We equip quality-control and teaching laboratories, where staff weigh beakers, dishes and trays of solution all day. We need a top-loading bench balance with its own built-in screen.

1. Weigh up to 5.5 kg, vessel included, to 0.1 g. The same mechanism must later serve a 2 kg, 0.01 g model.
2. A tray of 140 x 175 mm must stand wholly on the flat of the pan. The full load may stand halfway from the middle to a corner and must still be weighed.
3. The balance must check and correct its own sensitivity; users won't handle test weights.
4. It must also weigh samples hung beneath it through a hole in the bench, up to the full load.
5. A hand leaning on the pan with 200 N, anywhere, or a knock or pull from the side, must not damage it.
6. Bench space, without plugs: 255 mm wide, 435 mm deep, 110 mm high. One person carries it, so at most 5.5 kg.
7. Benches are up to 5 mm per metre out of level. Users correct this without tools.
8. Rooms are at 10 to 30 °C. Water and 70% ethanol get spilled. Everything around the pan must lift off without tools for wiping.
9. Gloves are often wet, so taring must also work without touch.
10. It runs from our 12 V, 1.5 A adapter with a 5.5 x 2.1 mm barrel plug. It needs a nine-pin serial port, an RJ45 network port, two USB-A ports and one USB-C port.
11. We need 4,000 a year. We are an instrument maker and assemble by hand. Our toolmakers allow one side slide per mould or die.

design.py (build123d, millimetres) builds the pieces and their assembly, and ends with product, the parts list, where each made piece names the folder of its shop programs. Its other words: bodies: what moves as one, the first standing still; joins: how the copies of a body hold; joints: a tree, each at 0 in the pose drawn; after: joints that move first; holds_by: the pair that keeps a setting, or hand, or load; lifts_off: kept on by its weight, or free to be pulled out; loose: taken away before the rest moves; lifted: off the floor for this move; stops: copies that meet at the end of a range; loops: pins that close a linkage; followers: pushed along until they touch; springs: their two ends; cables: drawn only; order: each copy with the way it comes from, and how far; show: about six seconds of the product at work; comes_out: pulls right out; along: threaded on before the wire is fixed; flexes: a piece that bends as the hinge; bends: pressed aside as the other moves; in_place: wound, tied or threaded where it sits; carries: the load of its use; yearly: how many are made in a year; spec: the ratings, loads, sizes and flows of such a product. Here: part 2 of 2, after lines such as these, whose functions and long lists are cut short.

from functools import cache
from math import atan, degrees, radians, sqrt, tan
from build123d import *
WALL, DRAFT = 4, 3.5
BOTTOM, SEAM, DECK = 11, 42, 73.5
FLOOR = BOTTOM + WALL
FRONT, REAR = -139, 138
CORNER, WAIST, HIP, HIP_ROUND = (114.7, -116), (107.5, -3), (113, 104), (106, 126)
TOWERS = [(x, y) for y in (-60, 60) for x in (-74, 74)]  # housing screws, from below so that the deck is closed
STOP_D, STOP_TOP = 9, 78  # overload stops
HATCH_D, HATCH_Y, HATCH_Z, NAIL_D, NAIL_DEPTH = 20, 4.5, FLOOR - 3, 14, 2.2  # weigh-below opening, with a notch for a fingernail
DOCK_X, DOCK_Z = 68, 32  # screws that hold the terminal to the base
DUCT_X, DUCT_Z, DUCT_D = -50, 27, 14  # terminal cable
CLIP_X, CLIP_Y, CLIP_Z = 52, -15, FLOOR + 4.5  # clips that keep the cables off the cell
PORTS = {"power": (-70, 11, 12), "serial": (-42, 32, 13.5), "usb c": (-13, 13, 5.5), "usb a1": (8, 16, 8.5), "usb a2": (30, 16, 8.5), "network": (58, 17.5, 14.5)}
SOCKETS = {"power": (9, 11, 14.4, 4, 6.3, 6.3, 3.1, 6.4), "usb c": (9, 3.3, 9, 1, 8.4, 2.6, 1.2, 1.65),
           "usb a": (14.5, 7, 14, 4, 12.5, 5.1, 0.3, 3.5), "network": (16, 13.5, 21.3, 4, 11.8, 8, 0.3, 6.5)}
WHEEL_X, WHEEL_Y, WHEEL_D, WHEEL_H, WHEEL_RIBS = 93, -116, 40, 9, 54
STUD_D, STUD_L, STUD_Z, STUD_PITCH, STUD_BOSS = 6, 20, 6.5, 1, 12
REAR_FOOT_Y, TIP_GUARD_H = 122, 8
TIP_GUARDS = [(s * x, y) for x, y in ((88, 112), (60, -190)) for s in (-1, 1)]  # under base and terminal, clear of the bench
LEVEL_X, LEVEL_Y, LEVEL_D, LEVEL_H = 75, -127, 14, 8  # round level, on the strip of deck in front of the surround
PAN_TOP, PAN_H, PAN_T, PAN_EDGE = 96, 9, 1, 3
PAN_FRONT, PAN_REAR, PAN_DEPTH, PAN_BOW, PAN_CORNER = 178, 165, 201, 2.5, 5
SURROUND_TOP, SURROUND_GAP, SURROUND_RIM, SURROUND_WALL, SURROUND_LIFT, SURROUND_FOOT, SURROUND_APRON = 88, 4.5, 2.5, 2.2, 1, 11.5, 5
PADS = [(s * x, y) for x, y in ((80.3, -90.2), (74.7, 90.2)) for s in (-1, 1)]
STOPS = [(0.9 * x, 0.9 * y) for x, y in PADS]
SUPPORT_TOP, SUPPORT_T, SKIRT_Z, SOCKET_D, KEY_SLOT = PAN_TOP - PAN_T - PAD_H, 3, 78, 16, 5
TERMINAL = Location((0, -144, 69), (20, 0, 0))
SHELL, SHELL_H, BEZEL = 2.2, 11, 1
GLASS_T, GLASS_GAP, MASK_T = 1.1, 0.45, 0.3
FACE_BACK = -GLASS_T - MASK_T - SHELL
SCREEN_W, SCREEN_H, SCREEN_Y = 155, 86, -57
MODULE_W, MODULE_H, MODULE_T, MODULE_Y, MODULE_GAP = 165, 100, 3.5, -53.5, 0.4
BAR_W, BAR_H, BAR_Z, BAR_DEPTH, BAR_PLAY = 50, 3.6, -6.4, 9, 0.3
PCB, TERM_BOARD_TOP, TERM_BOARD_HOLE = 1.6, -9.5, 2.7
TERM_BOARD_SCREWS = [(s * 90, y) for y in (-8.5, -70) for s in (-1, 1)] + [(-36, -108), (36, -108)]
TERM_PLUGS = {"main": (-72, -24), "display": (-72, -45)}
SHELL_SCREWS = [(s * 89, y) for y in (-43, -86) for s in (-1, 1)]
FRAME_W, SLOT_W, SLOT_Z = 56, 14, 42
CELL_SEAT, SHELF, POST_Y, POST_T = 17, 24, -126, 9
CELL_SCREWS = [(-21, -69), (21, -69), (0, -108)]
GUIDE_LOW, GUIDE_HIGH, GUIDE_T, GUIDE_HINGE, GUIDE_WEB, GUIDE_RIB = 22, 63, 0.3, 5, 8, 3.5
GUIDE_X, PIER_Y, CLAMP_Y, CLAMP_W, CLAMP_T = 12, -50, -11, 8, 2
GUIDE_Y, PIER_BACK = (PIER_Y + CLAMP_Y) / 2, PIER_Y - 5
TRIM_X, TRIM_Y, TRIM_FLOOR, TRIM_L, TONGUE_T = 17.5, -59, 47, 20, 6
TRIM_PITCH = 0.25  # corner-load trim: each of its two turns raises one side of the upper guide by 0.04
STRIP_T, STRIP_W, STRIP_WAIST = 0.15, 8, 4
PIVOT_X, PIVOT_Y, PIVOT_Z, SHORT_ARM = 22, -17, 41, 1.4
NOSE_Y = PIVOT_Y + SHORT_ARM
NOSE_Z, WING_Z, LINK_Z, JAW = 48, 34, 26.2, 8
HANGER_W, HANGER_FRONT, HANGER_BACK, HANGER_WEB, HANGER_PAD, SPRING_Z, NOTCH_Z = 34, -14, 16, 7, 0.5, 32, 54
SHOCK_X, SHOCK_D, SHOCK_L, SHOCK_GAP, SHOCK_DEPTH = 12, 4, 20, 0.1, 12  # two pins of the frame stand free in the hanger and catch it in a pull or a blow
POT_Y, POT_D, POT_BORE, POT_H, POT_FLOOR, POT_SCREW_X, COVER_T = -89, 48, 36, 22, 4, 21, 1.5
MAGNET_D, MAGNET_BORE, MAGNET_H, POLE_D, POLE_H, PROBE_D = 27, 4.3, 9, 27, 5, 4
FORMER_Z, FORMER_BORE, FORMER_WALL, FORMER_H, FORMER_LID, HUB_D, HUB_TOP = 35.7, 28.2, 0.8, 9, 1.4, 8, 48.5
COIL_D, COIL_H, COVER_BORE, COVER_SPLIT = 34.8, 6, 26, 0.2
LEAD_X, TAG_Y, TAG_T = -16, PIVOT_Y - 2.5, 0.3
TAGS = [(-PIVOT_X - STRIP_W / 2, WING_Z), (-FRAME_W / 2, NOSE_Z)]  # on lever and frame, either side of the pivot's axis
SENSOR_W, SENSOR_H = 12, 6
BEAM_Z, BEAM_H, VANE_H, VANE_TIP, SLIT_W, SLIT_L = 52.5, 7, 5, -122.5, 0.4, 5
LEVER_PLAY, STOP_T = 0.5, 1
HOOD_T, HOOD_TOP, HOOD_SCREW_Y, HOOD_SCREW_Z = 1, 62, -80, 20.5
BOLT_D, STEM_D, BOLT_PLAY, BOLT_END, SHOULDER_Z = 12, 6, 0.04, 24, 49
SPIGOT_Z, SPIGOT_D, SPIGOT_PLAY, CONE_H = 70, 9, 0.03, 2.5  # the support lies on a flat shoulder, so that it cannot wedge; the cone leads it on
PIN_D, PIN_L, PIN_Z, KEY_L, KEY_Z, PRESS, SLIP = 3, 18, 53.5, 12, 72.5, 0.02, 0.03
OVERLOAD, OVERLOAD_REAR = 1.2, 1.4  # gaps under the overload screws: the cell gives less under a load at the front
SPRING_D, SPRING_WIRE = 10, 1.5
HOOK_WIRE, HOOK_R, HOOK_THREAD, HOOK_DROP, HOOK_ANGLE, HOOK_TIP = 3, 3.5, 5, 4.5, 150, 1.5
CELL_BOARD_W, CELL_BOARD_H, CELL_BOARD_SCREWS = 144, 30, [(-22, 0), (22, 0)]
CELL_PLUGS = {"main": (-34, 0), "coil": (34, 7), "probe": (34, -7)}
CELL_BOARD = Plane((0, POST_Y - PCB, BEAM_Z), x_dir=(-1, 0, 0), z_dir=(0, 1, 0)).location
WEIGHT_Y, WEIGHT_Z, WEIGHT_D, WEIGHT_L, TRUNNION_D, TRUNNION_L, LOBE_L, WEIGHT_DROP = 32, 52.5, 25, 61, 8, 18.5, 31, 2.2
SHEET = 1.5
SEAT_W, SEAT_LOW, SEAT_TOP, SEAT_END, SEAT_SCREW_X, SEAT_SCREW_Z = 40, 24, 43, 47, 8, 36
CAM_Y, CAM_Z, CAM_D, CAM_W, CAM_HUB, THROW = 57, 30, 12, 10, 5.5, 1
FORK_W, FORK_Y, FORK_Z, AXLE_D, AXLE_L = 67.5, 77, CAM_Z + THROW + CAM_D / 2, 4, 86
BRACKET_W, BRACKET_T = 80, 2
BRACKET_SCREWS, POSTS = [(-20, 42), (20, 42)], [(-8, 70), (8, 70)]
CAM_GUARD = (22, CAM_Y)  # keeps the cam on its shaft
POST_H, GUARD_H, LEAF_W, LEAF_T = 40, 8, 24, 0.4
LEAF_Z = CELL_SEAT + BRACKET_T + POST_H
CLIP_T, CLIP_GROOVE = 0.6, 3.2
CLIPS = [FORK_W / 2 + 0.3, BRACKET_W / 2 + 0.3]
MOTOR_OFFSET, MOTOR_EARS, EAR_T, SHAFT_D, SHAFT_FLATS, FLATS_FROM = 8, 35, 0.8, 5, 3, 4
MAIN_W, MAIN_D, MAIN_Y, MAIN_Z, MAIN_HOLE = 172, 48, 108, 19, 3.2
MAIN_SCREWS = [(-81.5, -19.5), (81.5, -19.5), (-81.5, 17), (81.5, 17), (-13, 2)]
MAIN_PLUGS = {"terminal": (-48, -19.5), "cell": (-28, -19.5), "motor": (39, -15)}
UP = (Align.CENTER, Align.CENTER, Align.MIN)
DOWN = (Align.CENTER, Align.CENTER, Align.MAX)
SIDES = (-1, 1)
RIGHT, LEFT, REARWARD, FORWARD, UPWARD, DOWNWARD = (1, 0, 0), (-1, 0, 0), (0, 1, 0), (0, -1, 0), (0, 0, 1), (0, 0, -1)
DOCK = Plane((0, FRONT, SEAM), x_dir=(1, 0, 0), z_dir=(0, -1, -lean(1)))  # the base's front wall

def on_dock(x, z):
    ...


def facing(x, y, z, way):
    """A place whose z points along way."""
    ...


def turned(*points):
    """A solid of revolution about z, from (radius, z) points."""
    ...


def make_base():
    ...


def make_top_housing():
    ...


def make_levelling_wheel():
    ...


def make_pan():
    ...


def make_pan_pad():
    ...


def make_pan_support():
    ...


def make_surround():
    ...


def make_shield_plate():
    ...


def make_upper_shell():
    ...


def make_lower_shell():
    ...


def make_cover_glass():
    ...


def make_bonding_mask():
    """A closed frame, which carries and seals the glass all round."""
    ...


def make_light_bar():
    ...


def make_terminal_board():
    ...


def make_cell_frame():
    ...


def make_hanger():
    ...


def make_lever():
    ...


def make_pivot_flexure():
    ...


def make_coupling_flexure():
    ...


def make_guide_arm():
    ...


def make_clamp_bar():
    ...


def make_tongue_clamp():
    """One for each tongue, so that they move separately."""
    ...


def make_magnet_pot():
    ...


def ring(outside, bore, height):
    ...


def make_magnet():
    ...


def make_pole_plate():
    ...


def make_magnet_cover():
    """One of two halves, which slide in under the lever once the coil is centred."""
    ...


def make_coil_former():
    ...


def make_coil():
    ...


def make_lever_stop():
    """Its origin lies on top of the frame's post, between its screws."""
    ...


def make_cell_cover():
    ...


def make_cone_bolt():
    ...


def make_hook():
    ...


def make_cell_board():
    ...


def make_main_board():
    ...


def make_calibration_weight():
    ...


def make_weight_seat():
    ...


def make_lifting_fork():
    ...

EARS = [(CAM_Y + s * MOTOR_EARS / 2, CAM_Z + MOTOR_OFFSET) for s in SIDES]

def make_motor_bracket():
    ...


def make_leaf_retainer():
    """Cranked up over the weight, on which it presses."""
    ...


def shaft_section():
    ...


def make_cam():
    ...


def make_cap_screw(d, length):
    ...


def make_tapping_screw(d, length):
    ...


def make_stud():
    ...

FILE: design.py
def make_set_screw(d, length):
    with BuildPart() as screw:
        Cylinder(d / 2, length, align=DOWN)
        chamfer(screw.edges().group_by(Axis.Z)[0], 0.12 * d)
        with BuildSketch():
            RegularPolygon(d / 4, 6, major_radius=False)
        extrude(amount=-d, mode=Mode.SUBTRACT)
    return screw.part


def make_lock_nut():
    with BuildPart() as nut:
        with BuildSketch():
            RegularPolygon(2.75, 6, major_radius=False)
        extrude(amount=2.4)
        Cylinder(2.6, 4, align=UP)
        Hole(1.5)
    return nut.part


def make_standoff(height):
    with BuildPart() as post:
        Cylinder(0.59 * 5.5, height, align=UP)
        chamfer(post.edges().filter_by(GeomType.CIRCLE), 0.44)
        with BuildSketch():
            RegularPolygon(2.75, 6, major_radius=False, rotation=30)
        extrude(amount=height, mode=Mode.INTERSECT)
        add(turned((0, 0), (1.175, 0), (1.175, -0.75), (1.5, -0.75), (1.5, -5.7), (1.2, -6), (0, -6)))
        with Locations((0, 0, height)):
            Hole(1.5, 6)
    return post.part


def make_cable_clip():
    with BuildPart() as clip:
        Box(16, 16, 1.5, align=UP)
        with BuildSketch(Plane.XZ):
            with Locations((0, CLIP_Z - FLOOR)):
                Circle(3.7)
                Circle(2.5, mode=Mode.SUBTRACT)
                Rectangle(3, 5, align=(Align.CENTER, Align.MIN), mode=Mode.SUBTRACT)
        extrude(amount=4, both=True)
    return clip.part


@cache
def make_dowel(d, length):
    with BuildPart() as pin:
        Cylinder(d / 2, length, align=UP)
        chamfer(pin.edges().filter_by(GeomType.CIRCLE), d / 10)
    return pin.part


def make_solder_tag():
    with BuildPart() as tag:
        Box(TAG_T, 4, 5, align=(Align.MAX, Align.CENTER, Align.CENTER))
    return tag.part


def make_fork_axle():
    with BuildPart() as axle:
        Cylinder(AXLE_D / 2, AXLE_L)
        chamfer(axle.edges().filter_by(GeomType.CIRCLE), 0.4)
        with Locations([facing(0, 0, s * z, (0, 0, s)) for s in SIDES for z in CLIPS]):
            add(ring(AXLE_D + 1, CLIP_GROOVE, CLIP_T + 0.1), mode=Mode.SUBTRACT)
    return axle.part


def make_clip():
    with BuildPart() as clip:
        add(ring(7, CLIP_GROOVE, CLIP_T))
        with Locations((0, -3)):
            Box(2.6, 6, 2, mode=Mode.SUBTRACT)
    return clip.part


def make_foot(height):
    return turned((0, 0), (10, 0), (8, 1 - height), (7, -height), (0, -height))


def make_hole_plug():
    with BuildPart() as plug:
        add(turned((0, 1.5), (12, 1.2), (12, 0), (9.95, 0), (9.95, -2.5), (10.4, -3.8), (9.45, -8.7), (8.75, -8.7), (8.75, 0), (0, 0)))
        with Locations((0, 0, -0.8)), PolarLocations(10, 6):
            Box(10, 2, 8, align=DOWN, mode=Mode.SUBTRACT)
    return plug.part


def make_grommet():
    # Its slit is left out
    bore, groove, rim = DUCT_D / 2 - 4, DUCT_D / 2, DUCT_D / 2 + 1.2
    return turned((bore, 1.5), (rim - 1, 1.5), (rim, 0), (groove, 0), (groove, -WALL), (rim, -WALL), (rim - 1, -WALL - 1.5), (bore, -WALL - 1.5))


def make_motor():
    with BuildPart() as motor:
        with Locations((0, -MOTOR_OFFSET)):
            Cylinder(14, 19, align=DOWN)
        with Locations((0, -MOTOR_OFFSET - 12, -1)):
            Box(14.6, 10, 16.5, align=DOWN)
        with BuildSketch():
            with Locations((0, -MOTOR_OFFSET)):
                SlotOverall(MOTOR_EARS + 7, 7)
                with GridLocations(MOTOR_EARS, 0, 2, 1):
                    Circle(2.1, mode=Mode.SUBTRACT)
        extrude(amount=-EAR_T)
        Cylinder(4.5, 1.5, align=UP)
        Hole(SHAFT_D / 2 + 0.05, 6)
    return motor.part


def make_motor_shaft():
    with BuildPart() as shaft:
        with Locations((0, 0, FLATS_FROM)):
            Cylinder(SHAFT_D / 2, 9.5, align=DOWN)
        extrude(shaft_section(), 10)
    return shaft.part


def make_position_sensor():
    # Its four legs, which are soldered through the board, are left out
    with BuildPart() as sensor:
        Box(SENSOR_W, SENSOR_H, 8.5, align=UP)
        with Locations((0, 0, 2.5)):
            Box(3.2, SENSOR_H, 6, align=UP, mode=Mode.SUBTRACT)
    return sensor.part


def make_temperature_probe():
    with BuildPart() as probe:
        Cylinder(PROBE_D / 2, POT_FLOOR + MAGNET_H + POLE_H - 1, align=UP)
    return probe.part


def make_display():
    with BuildPart() as display:
        with Locations((0, MODULE_Y)):
            Box(MODULE_W, MODULE_H, MODULE_T, align=DOWN)
        with Locations((0, SCREEN_Y)):
            Box(SCREEN_W, SCREEN_H, MODULE_GAP + SHELL + MASK_T, align=UP)  # touch sensor and clear bonding layer as one block
    return display.part


def make_round_level():
    r = LEVEL_D / 2
    return turned((0, 0), (r, 0), (r, LEVEL_H - 0.5), (r - 0.5, LEVEL_H), (0, LEVEL_H))


def make_socket(width, height, depth, reach, mouth_w, mouth_h, corner, middle):
    """Its origin lies on the main board's rear edge. Contacts, legs and pegs are left out."""
    with BuildPart() as socket:
        with Locations((0, reach, 0)):
            Box(width, depth, height, align=(Align.CENTER, Align.MAX, Align.MIN))
        with BuildSketch(Plane.XZ.offset(-reach)):
            with Locations((0, middle)):
                RectangleRounded(mouth_w, mouth_h, corner)
        extrude(amount=depth - 2, mode=Mode.SUBTRACT)
    return socket.part


def make_serial_socket():
    """Its flange stands at the main board's rear edge, and its shell in the window. Contacts, legs and screw posts are left out."""
    with BuildPart() as socket:
        Box(30.8, 13, 12.5, align=(Align.CENTER, Align.MAX, Align.MIN))
        with Locations((0, 0, 6.25)):
            Box(16.9, 6, 8.3, align=(Align.CENTER, Align.MIN, Align.CENTER))
    return socket.part


if __name__ == "__main__":
    m3x6, m3x8, m4x10, washer = make_cap_screw(3, 6), make_cap_screw(3, 8), make_cap_screw(4, 10), ring(7, 3.2, 0.5)
    wheel, pad, guide, bar, pivot = make_levelling_wheel(), make_pan_pad(), make_guide_arm(), make_clamp_bar(), make_pivot_flexure()
    guides = [Location((0, GUIDE_Y, GUIDE_LOW), (0, 180, 0)), Location((0, GUIDE_Y, GUIDE_HIGH))]
    clamps = [place * Pos(0, y - GUIDE_Y, GUIDE_T) for y in (PIER_Y, CLAMP_Y) for place in guides]
    flexure_ends = [*[facing(s * PIVOT_X, PIVOT_Y + STRIP_T, z, REARWARD) for z in (NOSE_Z, WING_Z) for s in SIDES],
                    facing(0, NOSE_Y + STRIP_T, NOSE_Z, REARWARD), facing(0, NOSE_Y, LINK_Z, FORWARD)]
    docks = [on_dock(s * DOCK_X, DOCK_Z) * Pos(0, 0, SHELL) for s in SIDES]
    sockets = {name: Pos(port[0], MAIN_Y + MAIN_D / 2, MAIN_Z + PCB) for name, port in PORTS.items()}
    motor = Plane((BRACKET_W / 2, CAM_Y, CAM_Z), x_dir=(0, 1, 0), z_dir=(-1, 0, 0)).location
    assembly = Compound(children=[
        Location() * make_base(),  # Base-1
        Location() * make_top_housing(),  # Top housing-1
        *[facing(x, y, SEAM - WALL, DOWNWARD) * make_cap_screw(4, 12) for x, y in TOWERS],  # Housing screw
        *[Pos(s * WHEEL_X, WHEEL_Y) * wheel for s in SIDES],  # Levelling wheel
        *[Pos(s * WHEEL_X, WHEEL_Y, STUD_Z) * Rot(X=180) * make_stud() for s in SIDES],  # Stud
        Pos(0, REAR_FOOT_Y, BOTTOM) * make_foot(BOTTOM),  # Rear foot-1
        *[Pos(x, y, BOTTOM) * make_foot(TIP_GUARD_H) for x, y in TIP_GUARDS],  # Tip guard
        facing(0, HATCH_Y, HATCH_Z, DOWNWARD) * make_hole_plug(),  # Hook cover-1
        Pos(0, 0, DECK) * make_shield_plate(),  # Shield plate-1
        Location() * make_surround(),  # Surround-1
        Location() * make_pan_support(),  # Pan support-1
        *[Pos(x, y, STOP_TOP + (OVERLOAD if y < 0 else OVERLOAD_REAR) + 12) * make_set_screw(4, 12) for x, y in STOPS],  # Overload screw
        *[Pos(x, y, SUPPORT_TOP) * pad for x, y in PADS],  # Pan pad
        Pos(0, 0, PAN_TOP) * make_pan(),  # Pan-1
        Pos(LEVEL_X, LEVEL_Y, DECK) * make_round_level(),  # Round level-1
        Location() * make_cell_frame(),  # Cell frame-1
        *[facing(x, y, BOTTOM, DOWNWARD) * make_cap_screw(4, 12) for x, y in CELL_SCREWS],  # Frame screw
        *[facing(s * SHOCK_X, HANGER_FRONT + HANGER_WEB, NOSE_Z, FORWARD) * make_dowel(SHOCK_D, SHOCK_L) for s in SIDES],  # Shock pin
        Location() * make_hanger(),  # Hanger-1
        *[place * guide for place in guides],  # Guide arm
        *[clamps[k] * bar for k in (0, 2, 3)],  # Clamp bar
        *[clamps[1] * Pos(s * GUIDE_X, 0) * make_tongue_clamp() for s in SIDES],  # Tongue clamp
        *[place * Pos(s * GUIDE_X, 0, CLAMP_T) * m3x8 for place in clamps for s in SIDES],  # Guide screw
        *[Pos(s * TRIM_X, TRIM_Y, TRIM_FLOOR + TRIM_L) * make_set_screw(3, TRIM_L) for s in SIDES],  # Trim screw
        Location() * make_lever(),  # Lever-1
        *[Pos(s * PIVOT_X, PIVOT_Y, PIVOT_Z) * Rot(X=-90) * pivot for s in SIDES],  # Pivot flexure
        Pos(0, NOSE_Y, (NOSE_Z + LINK_Z) / 2) * Rot(X=-90) * make_coupling_flexure(),  # Coupling flexure-1
        *[place * washer for place in flexure_ends],  # Flexure washer
        *[place * Pos(0, 0, 0.5) * m3x6 for place in flexure_ends],  # Flexure screw
        Pos(0, POT_Y, SHELF) * make_magnet_pot(),  # Magnet pot-1
        Pos(0, POT_Y, SHELF + POT_FLOOR) * make_magnet(),  # Magnet-1
        Pos(0, POT_Y, SHELF + POT_FLOOR + MAGNET_H) * make_pole_plate(),  # Pole plate-1
        Pos(0, POT_Y, SHELF) * make_temperature_probe(),  # Temperature probe-1
        *[Location((0, POT_Y, SHELF + POT_H), angle) * make_magnet_cover() for angle in (180, 0)],  # Magnet cover
        *[Pos(s * POT_SCREW_X, POT_Y, SHELF + POT_H + COVER_T) * make_cap_screw(3, 30) for s in SIDES],  # Pot screw
        Pos(0, POT_Y, FORMER_Z) * make_coil_former(),  # Coil former-1
        Pos(0, POT_Y, FORMER_Z + FORMER_WALL) * make_coil(),  # Coil-1
        Pos(0, POT_Y, BEAM_Z + BEAM_H / 2) * make_cap_screw(3, 12),  # Former screw-1
        *[Pos(x, TAG_Y, z) * make_solder_tag() for x, z in TAGS],  # Solder tag
        Pos(0, POST_Y + POST_T / 2, GUIDE_HIGH) * make_lever_stop(),  # Lever stop-1
        *[Pos(s * GUIDE_X, POST_Y + POST_T / 2, GUIDE_HIGH + STOP_T) * m3x6 for s in SIDES],  # Stop screw
        Location() * make_cell_cover(),  # Cell cover-1
        *[facing(s * (FRAME_W / 2 + HOOD_T), HOOD_SCREW_Y, HOOD_SCREW_Z, (s, 0, 0)) * m3x6 for s in SIDES],  # Cover screw
        CELL_BOARD * make_cell_board(),  # Cell board-1
        CELL_BOARD * Pos(0, 0, PCB) * make_position_sensor(),  # Position sensor-1
        *[facing(x, POST_Y - PCB, BEAM_Z, FORWARD) * washer for x, _ in CELL_BOARD_SCREWS],  # Board washer
        *[facing(x, POST_Y - PCB - 0.5, BEAM_Z, FORWARD) * m3x8 for x, _ in CELL_BOARD_SCREWS],  # Board screw
        Location() * make_cone_bolt(),  # Cone bolt-1
        facing(-PIN_L / 2, 0, PIN_Z, RIGHT) * make_dowel(PIN_D, PIN_L),  # Cross pin-1
        facing(SOCKET_D / 2, 0, KEY_Z, LEFT) * make_dowel(PIN_D, KEY_L),  # Key pin-1
        Pos(0, 0, SPRING_Z) * ring(SPRING_D, SPRING_D - 2 * SPRING_WIRE, SHOULDER_Z - SPRING_Z),  # Overload spring-1
        Pos(0, 0, BOLT_END) * make_hook(),  # Hook-1
        Location() * make_weight_seat(),  # Weight seat-1
        *[facing(s * SEAT_SCREW_X, HANGER_BACK + SHEET, SEAT_SCREW_Z, REARWARD) * m3x8 for s in SIDES],  # Seat screw
        facing(0, WEIGHT_Y, WEIGHT_Z, (1, 0, 0)) * make_calibration_weight(),  # Calibration weight-1
        Location() * make_motor_bracket(),  # Motor bracket-1
        *[Pos(x, y, CELL_SEAT + BRACKET_T) * m3x8 for x, y in BRACKET_SCREWS],  # Bracket screw
        Location() * make_lifting_fork(),  # Lifting fork-1
        facing(0, FORK_Y, WEIGHT_Z, (1, 0, 0)) * make_fork_axle(),  # Fork axle-1
        *[Plane((s * x, FORK_Y, WEIGHT_Z), x_dir=(0, s, 0), z_dir=(s, 0, 0)).location * make_clip() for x in CLIPS for s in SIDES],  # Clip
        motor * make_motor(),  # Motor-1
        motor * make_motor_shaft(),  # Motor shaft-1
        *[facing(BRACKET_W / 2 - BRACKET_T, y, z, LEFT) * m3x8 for y, z in EARS],  # Motor screw
        *[facing(BRACKET_W / 2 + EAR_T, y, z, RIGHT) * make_lock_nut() for y, z in EARS],  # Motor nut
        motor * Pos(0, 0, FLATS_FROM) * make_cam(),  # Cam-1
        *[Pos(x, y, CELL_SEAT + BRACKET_T) * make_standoff(POST_H) for x, y in POSTS],  # Post
        Pos(*CAM_GUARD, CELL_SEAT + BRACKET_T) * make_standoff(GUARD_H),  # Cam guard-1
        *[Pos(s * CLIP_X, CLIP_Y, FLOOR) * make_cable_clip() for s in SIDES],  # Cable clip
        Pos(0, 0, LEAF_Z) * make_leaf_retainer(),  # Leaf retainer-1
        *[Pos(x, y, LEAF_Z + LEAF_T) * m3x6 for x, y in POSTS],  # Leaf screw
        Pos(0, MAIN_Y, MAIN_Z) * make_main_board(),  # Main board-1
        sockets["power"] * make_socket(*SOCKETS["power"]),  # Power socket-1
        sockets["serial"] * make_serial_socket(),  # Serial socket-1
        sockets["usb c"] * make_socket(*SOCKETS["usb c"]),  # USB C socket-1
        *[sockets[name] * make_socket(*SOCKETS["usb a"]) for name in ("usb a1", "usb a2")],  # USB A socket
        sockets["network"] * make_socket(*SOCKETS["network"]),  # Network socket-1
        *[Pos(x, MAIN_Y + y, MAIN_Z + PCB) * m3x8 for x, y in MAIN_SCREWS],  # Board screw
        on_dock(DUCT_X, DUCT_Z) * make_grommet(),  # Grommet-1
        TERMINAL * make_lower_shell(),  # Lower shell-1
        *[place * ring(9, 4.3, 0.8) for place in docks],  # Dock washer
        *[place * Pos(0, 0, 0.8) * m4x10 for place in docks],  # Dock screw
        TERMINAL * make_upper_shell(),  # Upper shell-1
        TERMINAL * Pos(0, 0, -GLASS_T) * make_cover_glass(),  # Cover glass-1
        TERMINAL * Pos(0, 0, -GLASS_T - MASK_T) * make_bonding_mask(),  # Bonding mask-1
        TERMINAL * Pos(0, 0, FACE_BACK - MODULE_GAP) * make_display(),  # Display-1
        TERMINAL * Pos(0, 0, BAR_Z) * make_light_bar(),  # Light bar-1
        TERMINAL * Pos(0, 0, TERM_BOARD_TOP - PCB) * make_terminal_board(),  # Terminal board-1
        *[TERMINAL * facing(x, y, TERM_BOARD_TOP - PCB, DOWNWARD) * make_tapping_screw(2.2, 6.5) for x, y in TERM_BOARD_SCREWS],  # Tapping screw
        *[TERMINAL * facing(x, y, -SHELL_H - 3, DOWNWARD) * make_tapping_screw(2.9, 9.5) for x, y in SHELL_SCREWS],  # Shell screw
    ])


def copies(name, *numbers):
    return [f"{name}-{n}" for n in numbers]


def put(what, way, travel=80):
    return {"put": [what] if isinstance(what, str) else what, "from": way, "travel": travel}


PORT_SOCKETS = ["Power socket-1", "Serial socket-1", "USB C socket-1", *copies("USB A socket", 1, 2), "Network socket-1"]


def made(name, material, finish, **more):
    return {name: {"folder": name.lower().replace(" ", "_"), "material": material, "finish": finish, **more}}


def point(place, x, y, z):
    return tuple((place * Pos(x, y, z)).position)


def cable(d, *through):
    return {"d": d, "finish": "grey plastic", "through": [["frame", at, way] for at, way in through]}


def on_tag(n, side):
    """One of the two pads of a solder tag."""
    x, z = TAGS[n]
    return x - TAG_T, TAG_Y + side, z + side


# The coil's leads are varnished to the former and the lever.
LEAD = [(LEAD_X, POT_Y, FORMER_Z + FORMER_WALL + COIL_H, UPWARD), (LEAD_X, POT_Y, FORMER_Z + FORMER_H, UPWARD), (LEAD_X + 1, POT_Y, FORMER_Z + FORMER_H + 0.35, RIGHT),
        (-HUB_D / 2 - 1.5, POT_Y, FORMER_Z + FORMER_H + 0.35, RIGHT), (-HUB_D / 2 - 0.2, POT_Y, HUB_TOP, UPWARD), (-3.2, POT_Y + 4, BEAM_Z, REARWARD),
        (-2.2, PIER_Y, BEAM_Z, REARWARD), (-3.2, PIVOT_Y - 7, NOSE_Z - JAW / 2, DOWNWARD), (-6, PIVOT_Y - 6.4, WING_Z, LEFT), (TAGS[0][0], PIVOT_Y - 6.1, WING_Z, LEFT)]
OVER, UNDER = tuple(Plane(TERMINAL).z_dir), tuple(-Plane(TERMINAL).z_dir)
PLUG_H = 5
AT_MAIN = {name: (x, MAIN_Y + y, MAIN_Z + PCB + PLUG_H) for name, (x, y) in MAIN_PLUGS.items()}
AT_CELL = {name: point(CELL_BOARD, x, y, PCB + PLUG_H) for name, (x, y) in CELL_PLUGS.items()}
AT_TERMINAL = {name: point(TERMINAL, x, y, TERM_BOARD_TOP - PCB - PLUG_H) for name, (x, y) in TERM_PLUGS.items()}
HINGE_Y = PIER_Y + (CLAMP_W + GUIDE_HINGE) / 2
SWING = degrees(LEVER_PLAY / (PIVOT_Y - POST_Y - POST_T - 1.5))
SAG = SWING * SHORT_ARM / (NOSE_Y - HINGE_Y)
MOTOR = "geared bipolar can stepper motor 28 mm, 5 V 1 W, 64:1, 0.034 N m, with lead and plug"
STAINLESS = {"material": "stainless steel 304", "finish": "stainless steel"}
PAINT, PLASTIC = "#dfe0e2 paint", "#dfe0e2 plastic"

product = {
    "name": "Precision laboratory balance",
    "yearly": 4000,
    "pieces": {
        **made("Base", "aluminium A380", PAINT),
        **made("Top housing", "aluminium A380", PAINT),
        **made("Levelling wheel", "ABS", "#c0283a plastic"),
        **made("Shield plate", "stainless steel 304", "stainless steel"),
        **made("Surround", "ABS", PLASTIC),
        **made("Pan support", "aluminium A380", "aluminium"),
        **made("Pan pad", "rubber EPDM", "black rubber"),  # a conductive, carbon-filled compound, which earths the pan through the bare cell
        **made("Pan", "stainless steel 304", "stainless steel"),
        **made("Cell frame", "aluminium 6061-T6", "aluminium"),
        **made("Hanger", "aluminium 6061-T6", "aluminium"),
        **made("Guide arm", "beryllium copper", "copper", flexible=True),
        **made("Clamp bar", "stainless steel 304", "stainless steel"),
        **made("Tongue clamp", "stainless steel 304", "stainless steel"),
        **made("Lever", "aluminium A380", "aluminium"),
        **made("Pivot flexure", "beryllium copper", "copper", flexible=True),
        **made("Coupling flexure", "beryllium copper", "copper", flexible=True),
        **made("Magnet pot", "free-cutting steel 11SMnPb30", "nickel"),
        **made("Magnet", "magnet SmCo", "steel"),
        **made("Pole plate", "free-cutting steel 11SMnPb30", "nickel"),
        **made("Magnet cover", "steel DC01", "nickel"),
        **made("Coil former", "aluminium 6061-T6", "aluminium"),
        **made("Coil", "copper winding", "copper"),
        **made("Lever stop", "stainless steel 304", "stainless steel"),
        **made("Cell cover", "stainless steel 304", "stainless steel"),
        **made("Cell board", "FR4", "green plastic"),
        **made("Cone bolt", "stainless steel 17-4PH", "stainless steel", threads=[{"male": False, "d": 3, "pitch": 0.5, "from": [0, 0, BOLT_END], "to": [0, 0, BOLT_END + 6.5]}]),
        **made("Overload spring", "spring steel", "steel"),
        **made("Hook", "stainless spring steel 301", "stainless steel", threads=[{"male": True, "d": 3, "pitch": 0.5, "from": [0, 0, 0], "to": [0, 0, HOOK_THREAD]}]),
        **made("Weight seat", "stainless steel 304", "stainless steel"),
        **made("Calibration weight", "stainless steel 316", "stainless steel"),
        **made("Motor bracket", "stainless steel 304", "stainless steel"),
        **made("Lifting fork", "stainless steel 304", "stainless steel"),
        **made("Fork axle", "brass C360", "brass"),
        **made("Cam", "acetal (POM)", "white plastic"),
        **made("Leaf retainer", "stainless spring steel 301", "stainless steel", flexible=True),
        **made("Main board", "FR4", "green plastic"),
        **made("Lower shell", "ABS", PLASTIC),
        **made("Upper shell", "ABS", PLASTIC),
        **made("Cover glass", "soda-lime glass", "clear"),
        **made("Bonding mask", "PET", "#050505 plastic"),  # a film with soft adhesive on both faces
        **made("Light bar", "PC", "#ffffff plastic"),  # a translucent, diffusing grade
        **made("Terminal board", "FR4", "black plastic"),
        **{name: {"bought": "ISO4762 M3x6", **STAINLESS} for name in ("Flexure screw", "Stop screw", "Leaf screw", "Cover screw")},
        **{name: {"bought": "ISO4762 M3x8", **STAINLESS} for name in ("Guide screw", "Board screw", "Seat screw", "Bracket screw", "Motor screw")},
        **{name: {"bought": "ISO4762 M4x12", **STAINLESS} for name in ("Housing screw", "Frame screw")},
        "Dock screw": {"bought": "ISO4762 M4x10", **STAINLESS},
        "Trim screw": {"bought": "fine adjusting screw M3 x 0.25 x 20, hexagon socket", **STAINLESS, "grams": 1,
                       "threads": [{"male": True, "d": 3, "pitch": TRIM_PITCH, "from": [0, 0, 0], "to": [0, 0, -TRIM_L]}]},
        "Overload screw": {"bought": "ISO4026 M4x12", **STAINLESS},
        "Motor nut": {"bought": "ISO10511 M3"},
        "Pot screw": {"bought": "ISO4762 M3x30"},
        "Former screw": {"bought": "ISO4762 M3x12", "material": "brass", "finish": "brass"},  # the magnet would pull on steel
        "Tapping screw": {"bought": "TAPPING 2.2x6.5"},
        "Shell screw": {"bought": "TAPPING 2.9x9.5"},
        "Stud": {"bought": "ISO4017 M6x20"},
        **{name: {"bought": "ISO7089 M3", **STAINLESS} for name in ("Flexure washer", "Board washer")},
        "Dock washer": {"bought": "ISO7089 M4"},
        "Cross pin": {"bought": "ISO2338 3x18", **STAINLESS},
        "Key pin": {"bought": "ISO2338 3x12", **STAINLESS},
        "Shock pin": {"bought": "ISO2338 4x20", **STAINLESS},
        "Solder tag": {"bought": "bondable solder terminal 4 x 5, two copper pads on epoxy glass", "material": "FR4", "finish": "copper", "grams": 0.02},
        "Clip": {"bought": "DIN6799 3.2"},
        "Rear foot": {"bought": "FOOT 20x11"},
        "Tip guard": {"bought": "FOOT 20x8"},
        "Hook cover": {"bought": "hole plug 20 mm, flat head 24, panel 0.8 to 3.2", "material": "pa66", "finish": "black plastic", "grams": 1.3},
        "Grommet": {"bought": "split rubber grommet, hole 14, panel 4, bore 6", "material": "rubber EPDM", "finish": "black rubber", "grams": 1},
        **{name: {"bought": f"male-female hexagon standoff M3 x {h} + 6, 5.5 across flats, brass", "material": "brass", "finish": "brass", "grams": grams,
                  "threads": [{"male": True, "d": 3, "pitch": 0.5, "from": [0, 0, -0.75], "to": [0, 0, -6]}, {"male": False, "d": 3, "pitch": 0.5, "from": [0, 0, h], "to": [0, 0, h - 6]}]}
           for name, h, grams in (("Post", POST_H, 9), ("Cam guard", GUARD_H, 2))},
        "Cable clip": {"bought": "self-adhesive cable clip 16 x 16, for cable to 5", "material": "pa66", "finish": "white plastic", "grams": 0.7},
        "Motor": {"bought": MOTOR, "material": "zinc steel", "finish": "zinc steel", "grams": 40},
        "Motor shaft": {"bought": MOTOR, "material": "steel", "finish": "steel", "grams": 2},
        "Position sensor": {"bought": "slotted optical sensor, infrared LED and split photodiode, gap 3.2, 5 V", "material": "PC", "finish": "black plastic", "grams": 1},
        "Temperature probe": {"bought": "NTC temperature probe 10k, tube 4 x 17", "material": "brass", "finish": "brass", "grams": 1},
        "Display": {"bought": "7 inch TFT display module 800 x 480 with capacitive touch and serial controller, 5 V 2.5 W", "material": "glass", "finish": "#f0f2f4 plastic", "grams": 170},
        "Round level": {"bought": "round bubble level 14 x 8, glass window in aluminium case, 30 arc minutes per 2 mm", "material": "aluminium 6061-T6", "finish": "aluminium", "grams": 3},
        "Power socket": {"bought": "DC socket for 5.5 x 2.1 plug, right-angled, for board", "material": "pa66", "finish": "black plastic", "grams": 2},
        **{name: {"bought": f"{what}, right-angled, for board", "material": "zinc steel", "finish": "zinc steel", "grams": grams}
           for name, what, grams in (("Serial socket", "DE-9 socket", 8), ("USB C socket", "USB-C socket", 1), ("USB A socket", "USB-A socket", 3), ("Network socket", "shielded RJ45 socket", 6))},
    },
    "bodies": {
        "frame": ["Base-1"],
        "lever": ["Lever-1", "Coil former-1", "Coil-1", "Former screw-1", "Solder tag-1", "Coupling flexure-1", *copies("Flexure screw", 3, 4, 5), *copies("Flexure washer", 3, 4, 5)],
        "hanger": ["Hanger-1", "Overload spring-1", "Weight seat-1", *copies("Seat screw", 1, 2), *copies("Clamp bar", 2, 3), *copies("Guide screw", 5, 6, 7, 8), "Flexure screw-6", "Flexure washer-6"],
        "bolt": ["Cone bolt-1", "Cross pin-1", "Key pin-1", "Hook-1"],
        "support": ["Pan support-1", *copies("Overload screw", 1, 2, 3, 4), *copies("Pan pad", 1, 2, 3, 4)],
        "pan": ["Pan-1"],
        "surround": ["Surround-1"],
        "left foot": ["Levelling wheel-1", "Stud-1"],
        "right foot": ["Levelling wheel-2", "Stud-2"],
        "cam": ["Motor shaft-1", "Cam-1"],
        "fork": ["Lifting fork-1"],
        "weight": ["Calibration weight-1"],
    },
    "joins": [
        *[[f"Levelling wheel-{n}", f"Stud-{n}", "overmould"] for n in (1, 2)],
        *[[stuck, "Base-1", "glue"] for stuck in ("Rear foot-1", *copies("Tip guard", 1, 2), *copies("Cable clip", 1, 2))],
        *[[pad, "Pan support-1", "press"] for pad in copies("Pan pad", 1, 2, 3, 4)],
        *[[guard, "Lower shell-1", "glue"] for guard in copies("Tip guard", 3, 4)], ["Solder tag-1", "Lever-1", "glue"], ["Solder tag-2", "Cell frame-1", "glue"],
        ["Round level-1", "Top housing-1", "glue"],  # set with its bubble in the middle while the pan is level
        ["Key pin-1", "Cone bolt-1", "press"], *[[pin, "Cell frame-1", "press"] for pin in copies("Shock pin", 1, 2)],
        ["Cross pin-1", "Cone bolt-1", "glue"],  # slid in by hand with retaining compound: nothing is pressed in the finished cell
        # Screwed in, set, and held by thread locker
        *[[screw, "Pan support-1", "glue"] for screw in copies("Overload screw", 1, 2, 3, 4)], *[[screw, "Cell frame-1", "glue"] for screw in copies("Trim screw", 1, 2)], ["Hook-1", "Cone bolt-1", "glue"],
        ["Hook cover-1", "Base-1", "snap"], ["Grommet-1", "Base-1", "snap"], ["Shield plate-1", "Top housing-1", "rests"], ["Position sensor-1", "Cell board-1", "solder"],
        *[[socket, "Main board-1", "solder"] for socket in PORT_SOCKETS],
        ["Cam-1", "Motor shaft-1", "press"],  # only a push fit: the flats drive it and the guard keeps it on
        ["Magnet-1", "Magnet pot-1", "glue"], ["Pole plate-1", "Magnet-1", "glue"], ["Temperature probe-1", "Magnet pot-1", "glue"],
        ["Coil-1", "Coil former-1", "glue"],  # wound on and varnished
        ["Bonding mask-1", "Upper shell-1", "glue"], ["Cover glass-1", "Bonding mask-1", "glue"], ["Display-1", "Cover glass-1", "glue"], ["Light bar-1", "Upper shell-1", "glue"],
    ],
    "joints": [
        # The lever hangs on both pivot flexures; the coil holds it at 0 against the load, and without power it lies on a stop
        {"name": "beam", "type": "hinge", "on": "frame", "moves": "lever", "at": [0, PIVOT_Y, PIVOT_Z], "axis": RIGHT, "range": [-SWING, SWING], "flexes": "Pivot flexure-1", "holds_by": "load"},
        {"name": "weigh", "type": "hinge", "on": "frame", "moves": "hanger", "at": [GUIDE_X, HINGE_Y, GUIDE_HIGH], "axis": RIGHT, "range": [-SAG, SAG], "flexes": "Guide arm-2", "holds_by": "load"},
        # Both guide diameters of the bolt are greased with non-creeping PTFE grease, so that it slides under an off-centre load.
        {"name": "overload", "type": "slide", "on": "hanger", "moves": "bolt", "at": [0, 0, PIN_Z], "axis": UPWARD, "range": [-OVERLOAD, 0]},
        {"name": "support", "type": "slide", "on": "bolt", "moves": "support", "at": [0, 0, SPIGOT_Z], "axis": UPWARD, "range": [0, 25], "loose": True, "after": {"pan": 100}},
        {"name": "pan", "type": "slide", "on": "support", "moves": "pan", "at": [0, 0, PAN_TOP], "axis": UPWARD, "range": [0, 100], "loose": True},
        {"name": "surround", "type": "slide", "on": "frame", "moves": "surround", "at": [0, 0, DECK], "axis": UPWARD, "range": [0, 30], "loose": True},
        # The feet are turned while the balance stands; it is lifted only to screw them right out
        *[{"name": foot, "type": "screw", "on": "frame", "moves": foot, "at": [s * WHEEL_X, WHEEL_Y, BOTTOM], "axis": UPWARD, "pitch": STUD_PITCH,
           "range": [360 * lift / STUD_PITCH for lift in (BOTTOM - STUD_Z - STUD_L - 1, BOTTOM - WHEEL_H)], "comes_out": True, "lifted": True} for foot, s in zip(("left foot", "right foot"), SIDES)],
        # The cam has no switch: its place is found from the step in the reading as the weight lands, and the motor's gears hold it.
        # Its rim is greased with non-creeping PTFE grease, and it turns one way only, with its top toward the weight.
        {"name": "cam", "type": "hinge", "on": "frame", "moves": "cam", "at": [BRACKET_W / 2, CAM_Y, CAM_Z], "axis": RIGHT},
        {"name": "fork", "type": "hinge", "on": "frame", "moves": "fork", "at": [0, FORK_Y, WEIGHT_Z], "axis": RIGHT, "range": [0, 5.6]},
        # The weight has no guide: it lies in the fork's notches, under the leaf, and sinks on their arc into the seat's
        {"name": "weight", "type": "slide", "on": "frame", "moves": "weight", "at": [0, WEIGHT_Y, WEIGHT_Z], "axis": UPWARD, "range": [-WEIGHT_DROP, 0], "lifts_off": True},
    ],
    "stops": [
        *[{"joint": "beam", "at": s * SWING, "between": ["Lever-1", "Lever stop-1"]} for s in SIDES],
        {"joint": "overload", "at": 0, "between": ["Cross pin-1", "Hanger-1"]},
        {"joint": "overload", "at": -OVERLOAD, "between": ["Overload screw-1", "Top housing-1"]},
        {"joint": "weight", "at": -WEIGHT_DROP, "between": ["Calibration weight-1", "Weight seat-1"]},
    ],
    "loops": [{"between": ["hanger", "lever"], "type": "slot", "at": [0, NOSE_Y, LINK_Z], "axis": RIGHT, "along": REARWARD}],
    "followers": [{"joint": "fork", "between": ["Lifting fork-1", "Cam-1"], "toward": 1}, {"joint": "weight", "between": ["Calibration weight-1", "Lifting fork-1"], "toward": -1}],
    "bends": [["Leaf retainer-1", "Calibration weight-1"]],
    "springs": [{"copy": "Overload spring-1", "from": ["hanger", [0, 0, SPRING_Z]], "to": ["bolt", [0, 0, SHOULDER_Z]]}],
    "cables": [
        *[{"d": 0.2, "finish": "copper", "through": [["lever", (x, y + 0.2 * s, z + 0.15 * s), way] for x, y, z, way in LEAD] + [["lever", on_tag(0, s), REARWARD]]} for s in SIDES],
        # Two hair wires carry the coil's current from the lever to the frame, across the pivot's axis.
        *[{"d": 0.05, "finish": "gold", "through": [["lever", on_tag(0, s), LEFT], ["frame", on_tag(1, s), RIGHT]]} for s in SIDES],
        *[cable(0.8, (on_tag(1, s), (-1, -3, 0)), ((-FRAME_W / 2 - 3, POT_Y, NOSE_Z + s), FORWARD), (point(Pos(AT_CELL["coil"]), 0, 0, s), FORWARD)) for s in SIDES],
        *[cable(0.8, ((0, POT_Y + s, SHELF), DOWNWARD), ((-3, POT_Y + s, FLOOR + 1), LEFT), ((-FRAME_W / 2 - 1, POT_Y + s, FLOOR + 1), LEFT),
                ((-FRAME_W / 2 - 4, POT_Y + s, SHELF), UPWARD), (point(Pos(AT_CELL["probe"]), 0, 0, s), FORWARD)) for s in SIDES],
        cable(4, (AT_CELL["main"], REARWARD), ((CLIP_X, CLIP_Y - 8, CLIP_Z), REARWARD), ((CLIP_X, CAM_Y, CLIP_Z), REARWARD), ((CLIP_X, MAIN_Y - 28, DUCT_Z + 3), UPWARD),
              ((20, MAIN_Y - 15, SEAM), LEFT), (AT_MAIN["cell"], DOWNWARD)),
        cable(4.5, (AT_MAIN["terminal"], UPWARD), *[((-CLIP_X, CLIP_Y - 8 * s, CLIP_Z), FORWARD) for s in SIDES], ((DUCT_X, FRONT + 9, DUCT_Z), FORWARD),
              ((DUCT_X, FRONT - 3, DUCT_Z), FORWARD), (AT_TERMINAL["main"], OVER)),
        cable(3, (AT_TERMINAL["display"], UNDER), (point(TERMINAL, -45, MODULE_Y, FACE_BACK - MODULE_GAP - MODULE_T), OVER)),
        cable(3, ((BRACKET_W / 2 + 9, CAM_Y, CAM_Z + MOTOR_OFFSET + 17), UPWARD), ((BRACKET_W / 2 + 9, CAM_Y + 10, GUIDE_HIGH - 2), REARWARD), (AT_MAIN["motor"], DOWNWARD)),
    ],
    "order": [  # the magnet is magnetised in its pot; cables are plugged, and sensor and trim screws set, before the housing is closed
        {"put": ["Base-1"]}, put("Grommet-1", tuple(DOCK.z_dir)),
        {"group": "main board", "steps": [{"put": ["Main board-1"]}, *[put(socket, UPWARD) for socket in PORT_SOCKETS]]},
        {"put": ["@main board"], "path": [[0, -8, 0], [0, 0, 60]]},
        put(copies("Board screw", 3, 4, 5, 6, 7), UPWARD),
        {"group": "cell", "steps": [
            {"put": ["Cell frame-1"]}, put(copies("Shock pin", 1, 2), REARWARD),
            # A sleeve in the pot's bore centres magnet and pole plate while they are bonded.
            {"group": "magnet", "steps": [{"put": ["Magnet pot-1"]}, put("Temperature probe-1", DOWNWARD), put("Magnet-1", UPWARD), put("Pole plate-1", UPWARD)]},
            put("@magnet", UPWARD),
            {"group": "coil", "steps": [{"put": ["Coil former-1"]}, {"put": ["Coil-1"], "in_place": "wound"}]},
            # Three shims in the open gap centre the coil until its screw and the pivot flexures are tight.
            put("@coil", UPWARD), put("Lever-1", REARWARD, 120), put("Former screw-1", UPWARD),
            put(copies("Pivot flexure", 1, 2), REARWARD), put(copies("Flexure washer", 1, 2, 3, 4), REARWARD), put(copies("Flexure screw", 1, 2, 3, 4), REARWARD),
            put(copies("Solder tag", 1, 2), LEFT), put("Magnet cover-1", LEFT), put("Magnet cover-2", RIGHT), put(copies("Pot screw", 1, 2), UPWARD),
            put("Lever stop-1", FORWARD), put(copies("Stop screw", 1, 2), UPWARD),
            {"group": "sensor", "steps": [{"put": ["Cell board-1"]}, put("Position sensor-1", REARWARD)]},
            put("@sensor", FORWARD), put(copies("Board washer", 1, 2), FORWARD), put(copies("Board screw", 1, 2), FORWARD),
            put("Cell cover-1", UPWARD), put("Cover screw-1", LEFT), put("Cover screw-2", RIGHT),
            {"group": "hanger", "steps": [{"put": ["Hanger-1"]}, put("Coupling flexure-1", FORWARD), put("Flexure washer-6", FORWARD), put("Flexure screw-6", FORWARD)]},
            put("@hanger", REARWARD),  # shim sleeves on the shock pins centre and lock it until the cell is complete
            put("Guide arm-1", DOWNWARD), put(copies("Clamp bar", 1, 2), DOWNWARD), put(copies("Guide screw", 1, 2, 5, 6), DOWNWARD),
            put("Guide arm-2", UPWARD), put(["Clamp bar-3", *copies("Tongue clamp", 1, 2)], UPWARD), put(copies("Guide screw", 3, 4, 7, 8), UPWARD),
            put("Flexure washer-5", REARWARD), put("Flexure screw-5", REARWARD), put(copies("Trim screw", 1, 2), UPWARD),
            {"group": "bolt", "steps": [{"put": ["Cone bolt-1"]}, put("Key pin-1", RIGHT)]},
            put("Overload spring-1", RIGHT), put("@bolt", UPWARD), put("Cross pin-1", RIGHT), put("Hook-1", DOWNWARD),
            put("Weight seat-1", REARWARD), put(copies("Seat screw", 1, 2), REARWARD)]},

        {"group": "drive", "steps": [
            {"put": ["Motor bracket-1"]}, put(["Motor-1", "Motor shaft-1"], RIGHT), put(copies("Motor screw", 1, 2), LEFT, 30), put(copies("Motor nut", 1, 2), RIGHT),
            {"put": ["Cam-1"], "path": [[-15, 0, 0], [0, 0, 60]]},
            put("Lifting fork-1", UPWARD), put("Fork axle-1", LEFT, 100), put(copies("Clip", 1, 2, 3, 4), UPWARD)]},
        put("@drive", UPWARD), put(copies("Bracket screw", 1, 2), UPWARD), put(copies("Post", 1, 2), UPWARD),
        {"put": ["Cam guard-1"], "path": [[0, 0, 8], [0, -5, 0], [-15, 0, 0], [0, -35, 0], [0, 0, 60]]}, put(copies("Cable clip", 1, 2), UPWARD),
        put("@cell", UPWARD), put(copies("Frame screw", 1, 2, 3), DOWNWARD),
        put("Calibration weight-1", UPWARD), put("Leaf retainer-1", UPWARD), put(copies("Leaf screw", 1, 2), UPWARD),
        put("Lower shell-1", FORWARD), put(copies("Dock washer", 1, 2), tuple(DOCK.z_dir), 20), put(copies("Dock screw", 1, 2), tuple(DOCK.z_dir), 20),
        {"group": "terminal", "steps": [
            {"put": ["Upper shell-1"]}, put("Bonding mask-1", OVER), put("Cover glass-1", OVER), put("Display-1", UNDER), put("Light bar-1", tuple(-Plane(TERMINAL).y_dir)),
            put("Terminal board-1", UNDER), put(copies("Tapping screw", 1, 2, 3, 4, 5, 6), UNDER)]},
        put("@terminal", OVER), put(copies("Shell screw", 1, 2, 3, 4), UNDER),
        put("Top housing-1", UPWARD), put(copies("Housing screw", 1, 2, 3, 4), DOWNWARD),
        *[step for n in (1, 2) for step in ({"group": f"foot {n}", "steps": [{"put": [f"Stud-{n}"]}, put(f"Levelling wheel-{n}", DOWNWARD)]}, put(f"@foot {n}", DOWNWARD))],
        put(["Rear foot-1", *copies("Tip guard", 1, 2, 3, 4), "Hook cover-1"], DOWNWARD),
        put("Shield plate-1", UPWARD), put("Surround-1", UPWARD),
        {"group": "support", "steps": [{"put": ["Pan support-1"]}, put(copies("Pan pad", 1, 2, 3, 4), UPWARD), put(copies("Overload screw", 1, 2, 3, 4), UPWARD)]},
        put("@support", UPWARD), put("Pan-1", UPWARD), put("Round level-1", UPWARD),
    ],
    "show": [{"move": {"left foot": 360, "right foot": 360}, "seconds": 1}, {"light": True, "seconds": 0.5},
             {"move": {"cam": 180}, "seconds": 1}, {"move": {"beam": -SWING}, "seconds": 0.4}, {"move": {"beam": 0}, "seconds": 0.4}, {"move": {"cam": 360}, "seconds": 1},
             {"move": {"pan": 50}, "seconds": 1}, {"move": {"pan": 0}, "seconds": 1}],
    "carries": [{"on": ["Pan-1"], "newtons": 61}],  # one load path serves the models of 2200 g by 0.01 g and 6200 g by 0.1 g
    "spec": {
        "size": [229, 391, PAN_TOP], "grams": 4900, "volts": 12, "watts": 7,
        "mates": [], "wetted": ["Pan-1"], "meets": ["water", "ethanol"], "range_c": [10, 30],
        "loads": [{"on": "Pan-1", "newtons": 20, "way": DOWNWARD, "at": [PAN_FRONT / 4, -PAN_DEPTH / 4, PAN_TOP]},  # corner load test, near the full 2200 g
                  {"on": "Hook-1", "newtons": 61, "way": DOWNWARD, "at": [0, HOOK_R, BOLT_END - HOOK_DROP - HOOK_R]}],
        "work": [{"drive": "cam", "by": "motor", "out": "weight", "travel": WEIGHT_DROP, "newtons": 6.6, "rated": 34}],
        "acts": [
            {"act": "lift", "mate": "bench", "grip": "Base-1", "at": [WAIST[0] - 5, WAIST[1], BOTTOM], "by": ["weight"], "curve": [[0, 0], [1, 45], [100, 45]], "source": "worked"},
            {"act": "plug in", "mate": "DC barrel plug 5.5 x 2.1", "grip": "Power socket-1", "at": [PORTS["power"][0], REAR, MAIN_Z + 8], "hold": "Base-1",
             "by": ["the socket's contact spring"], "curve": [[0, 0], [3, 10], [5, 6], [8.5, 6], [9, 20]], "source": "worked"},
            {"act": "level", "joint": "right foot", "from": 0, "to": -720, "grip": "Levelling wheel-2", "at": [WHEEL_X + WHEEL_D / 2, WHEEL_Y, WHEEL_H / 2], "hold": "Base-1",
             "by": [["Stud-2", "Base-1"], "the sole's friction on the bench"], "curve": [[0, 60], [-10, 45], [-720, 45]], "source": "worked"},
            {"act": "load the pan", "mate": "beaker 250 ml", "grip": "Pan-1", "at": [0, 0, PAN_TOP], "hold": "Base-1", "by": ["the vessel's weight"],
             "curve": [[0, 0], [0.1, 3.5], [50, 3.5]], "source": "worked"},
            {"act": "touch to tare", "mate": "fingertip", "grip": "Cover glass-1", "at": point(TERMINAL, 12, SCREEN_Y - SCREEN_H / 2 + 5, 0), "hold": "Base-1",
             "by": ["capacitive glass, no travel"], "curve": [[0, 0], [0.1, 0.5]], "source": "worked"},
            {"act": "take off the pan", "joint": "pan", "from": 0, "to": 100, "grip": "Pan-1", "at": [0, -PAN_DEPTH / 2, PAN_TOP - 4], "hold": "Base-1",
             "by": ["weight"], "curve": [[0, 3], [100, 3]], "source": "worked"},
            {"act": "pull off the support", "joint": "support", "from": 0, "to": 25, "grip": "Pan support-1", "at": [30, 0, SUPPORT_TOP - 1.5], "hold": "Base-1",
             "by": ["weight", ["Pan support-1", "Cone bolt-1"]], "curve": [[0, 1.5], [19, 1.5], [20, 1.2], [25, 1.2]], "source": "worked"},
            {"act": "take off the surround", "joint": "surround", "from": 0, "to": 30, "grip": "Surround-1", "at": [0, -PAN_DEPTH / 2 - 7, SURROUND_TOP], "hold": "Base-1",
             "by": ["weight"], "curve": [[0, 0.3], [30, 0.3]], "source": "worked"},
        ],
    },
}
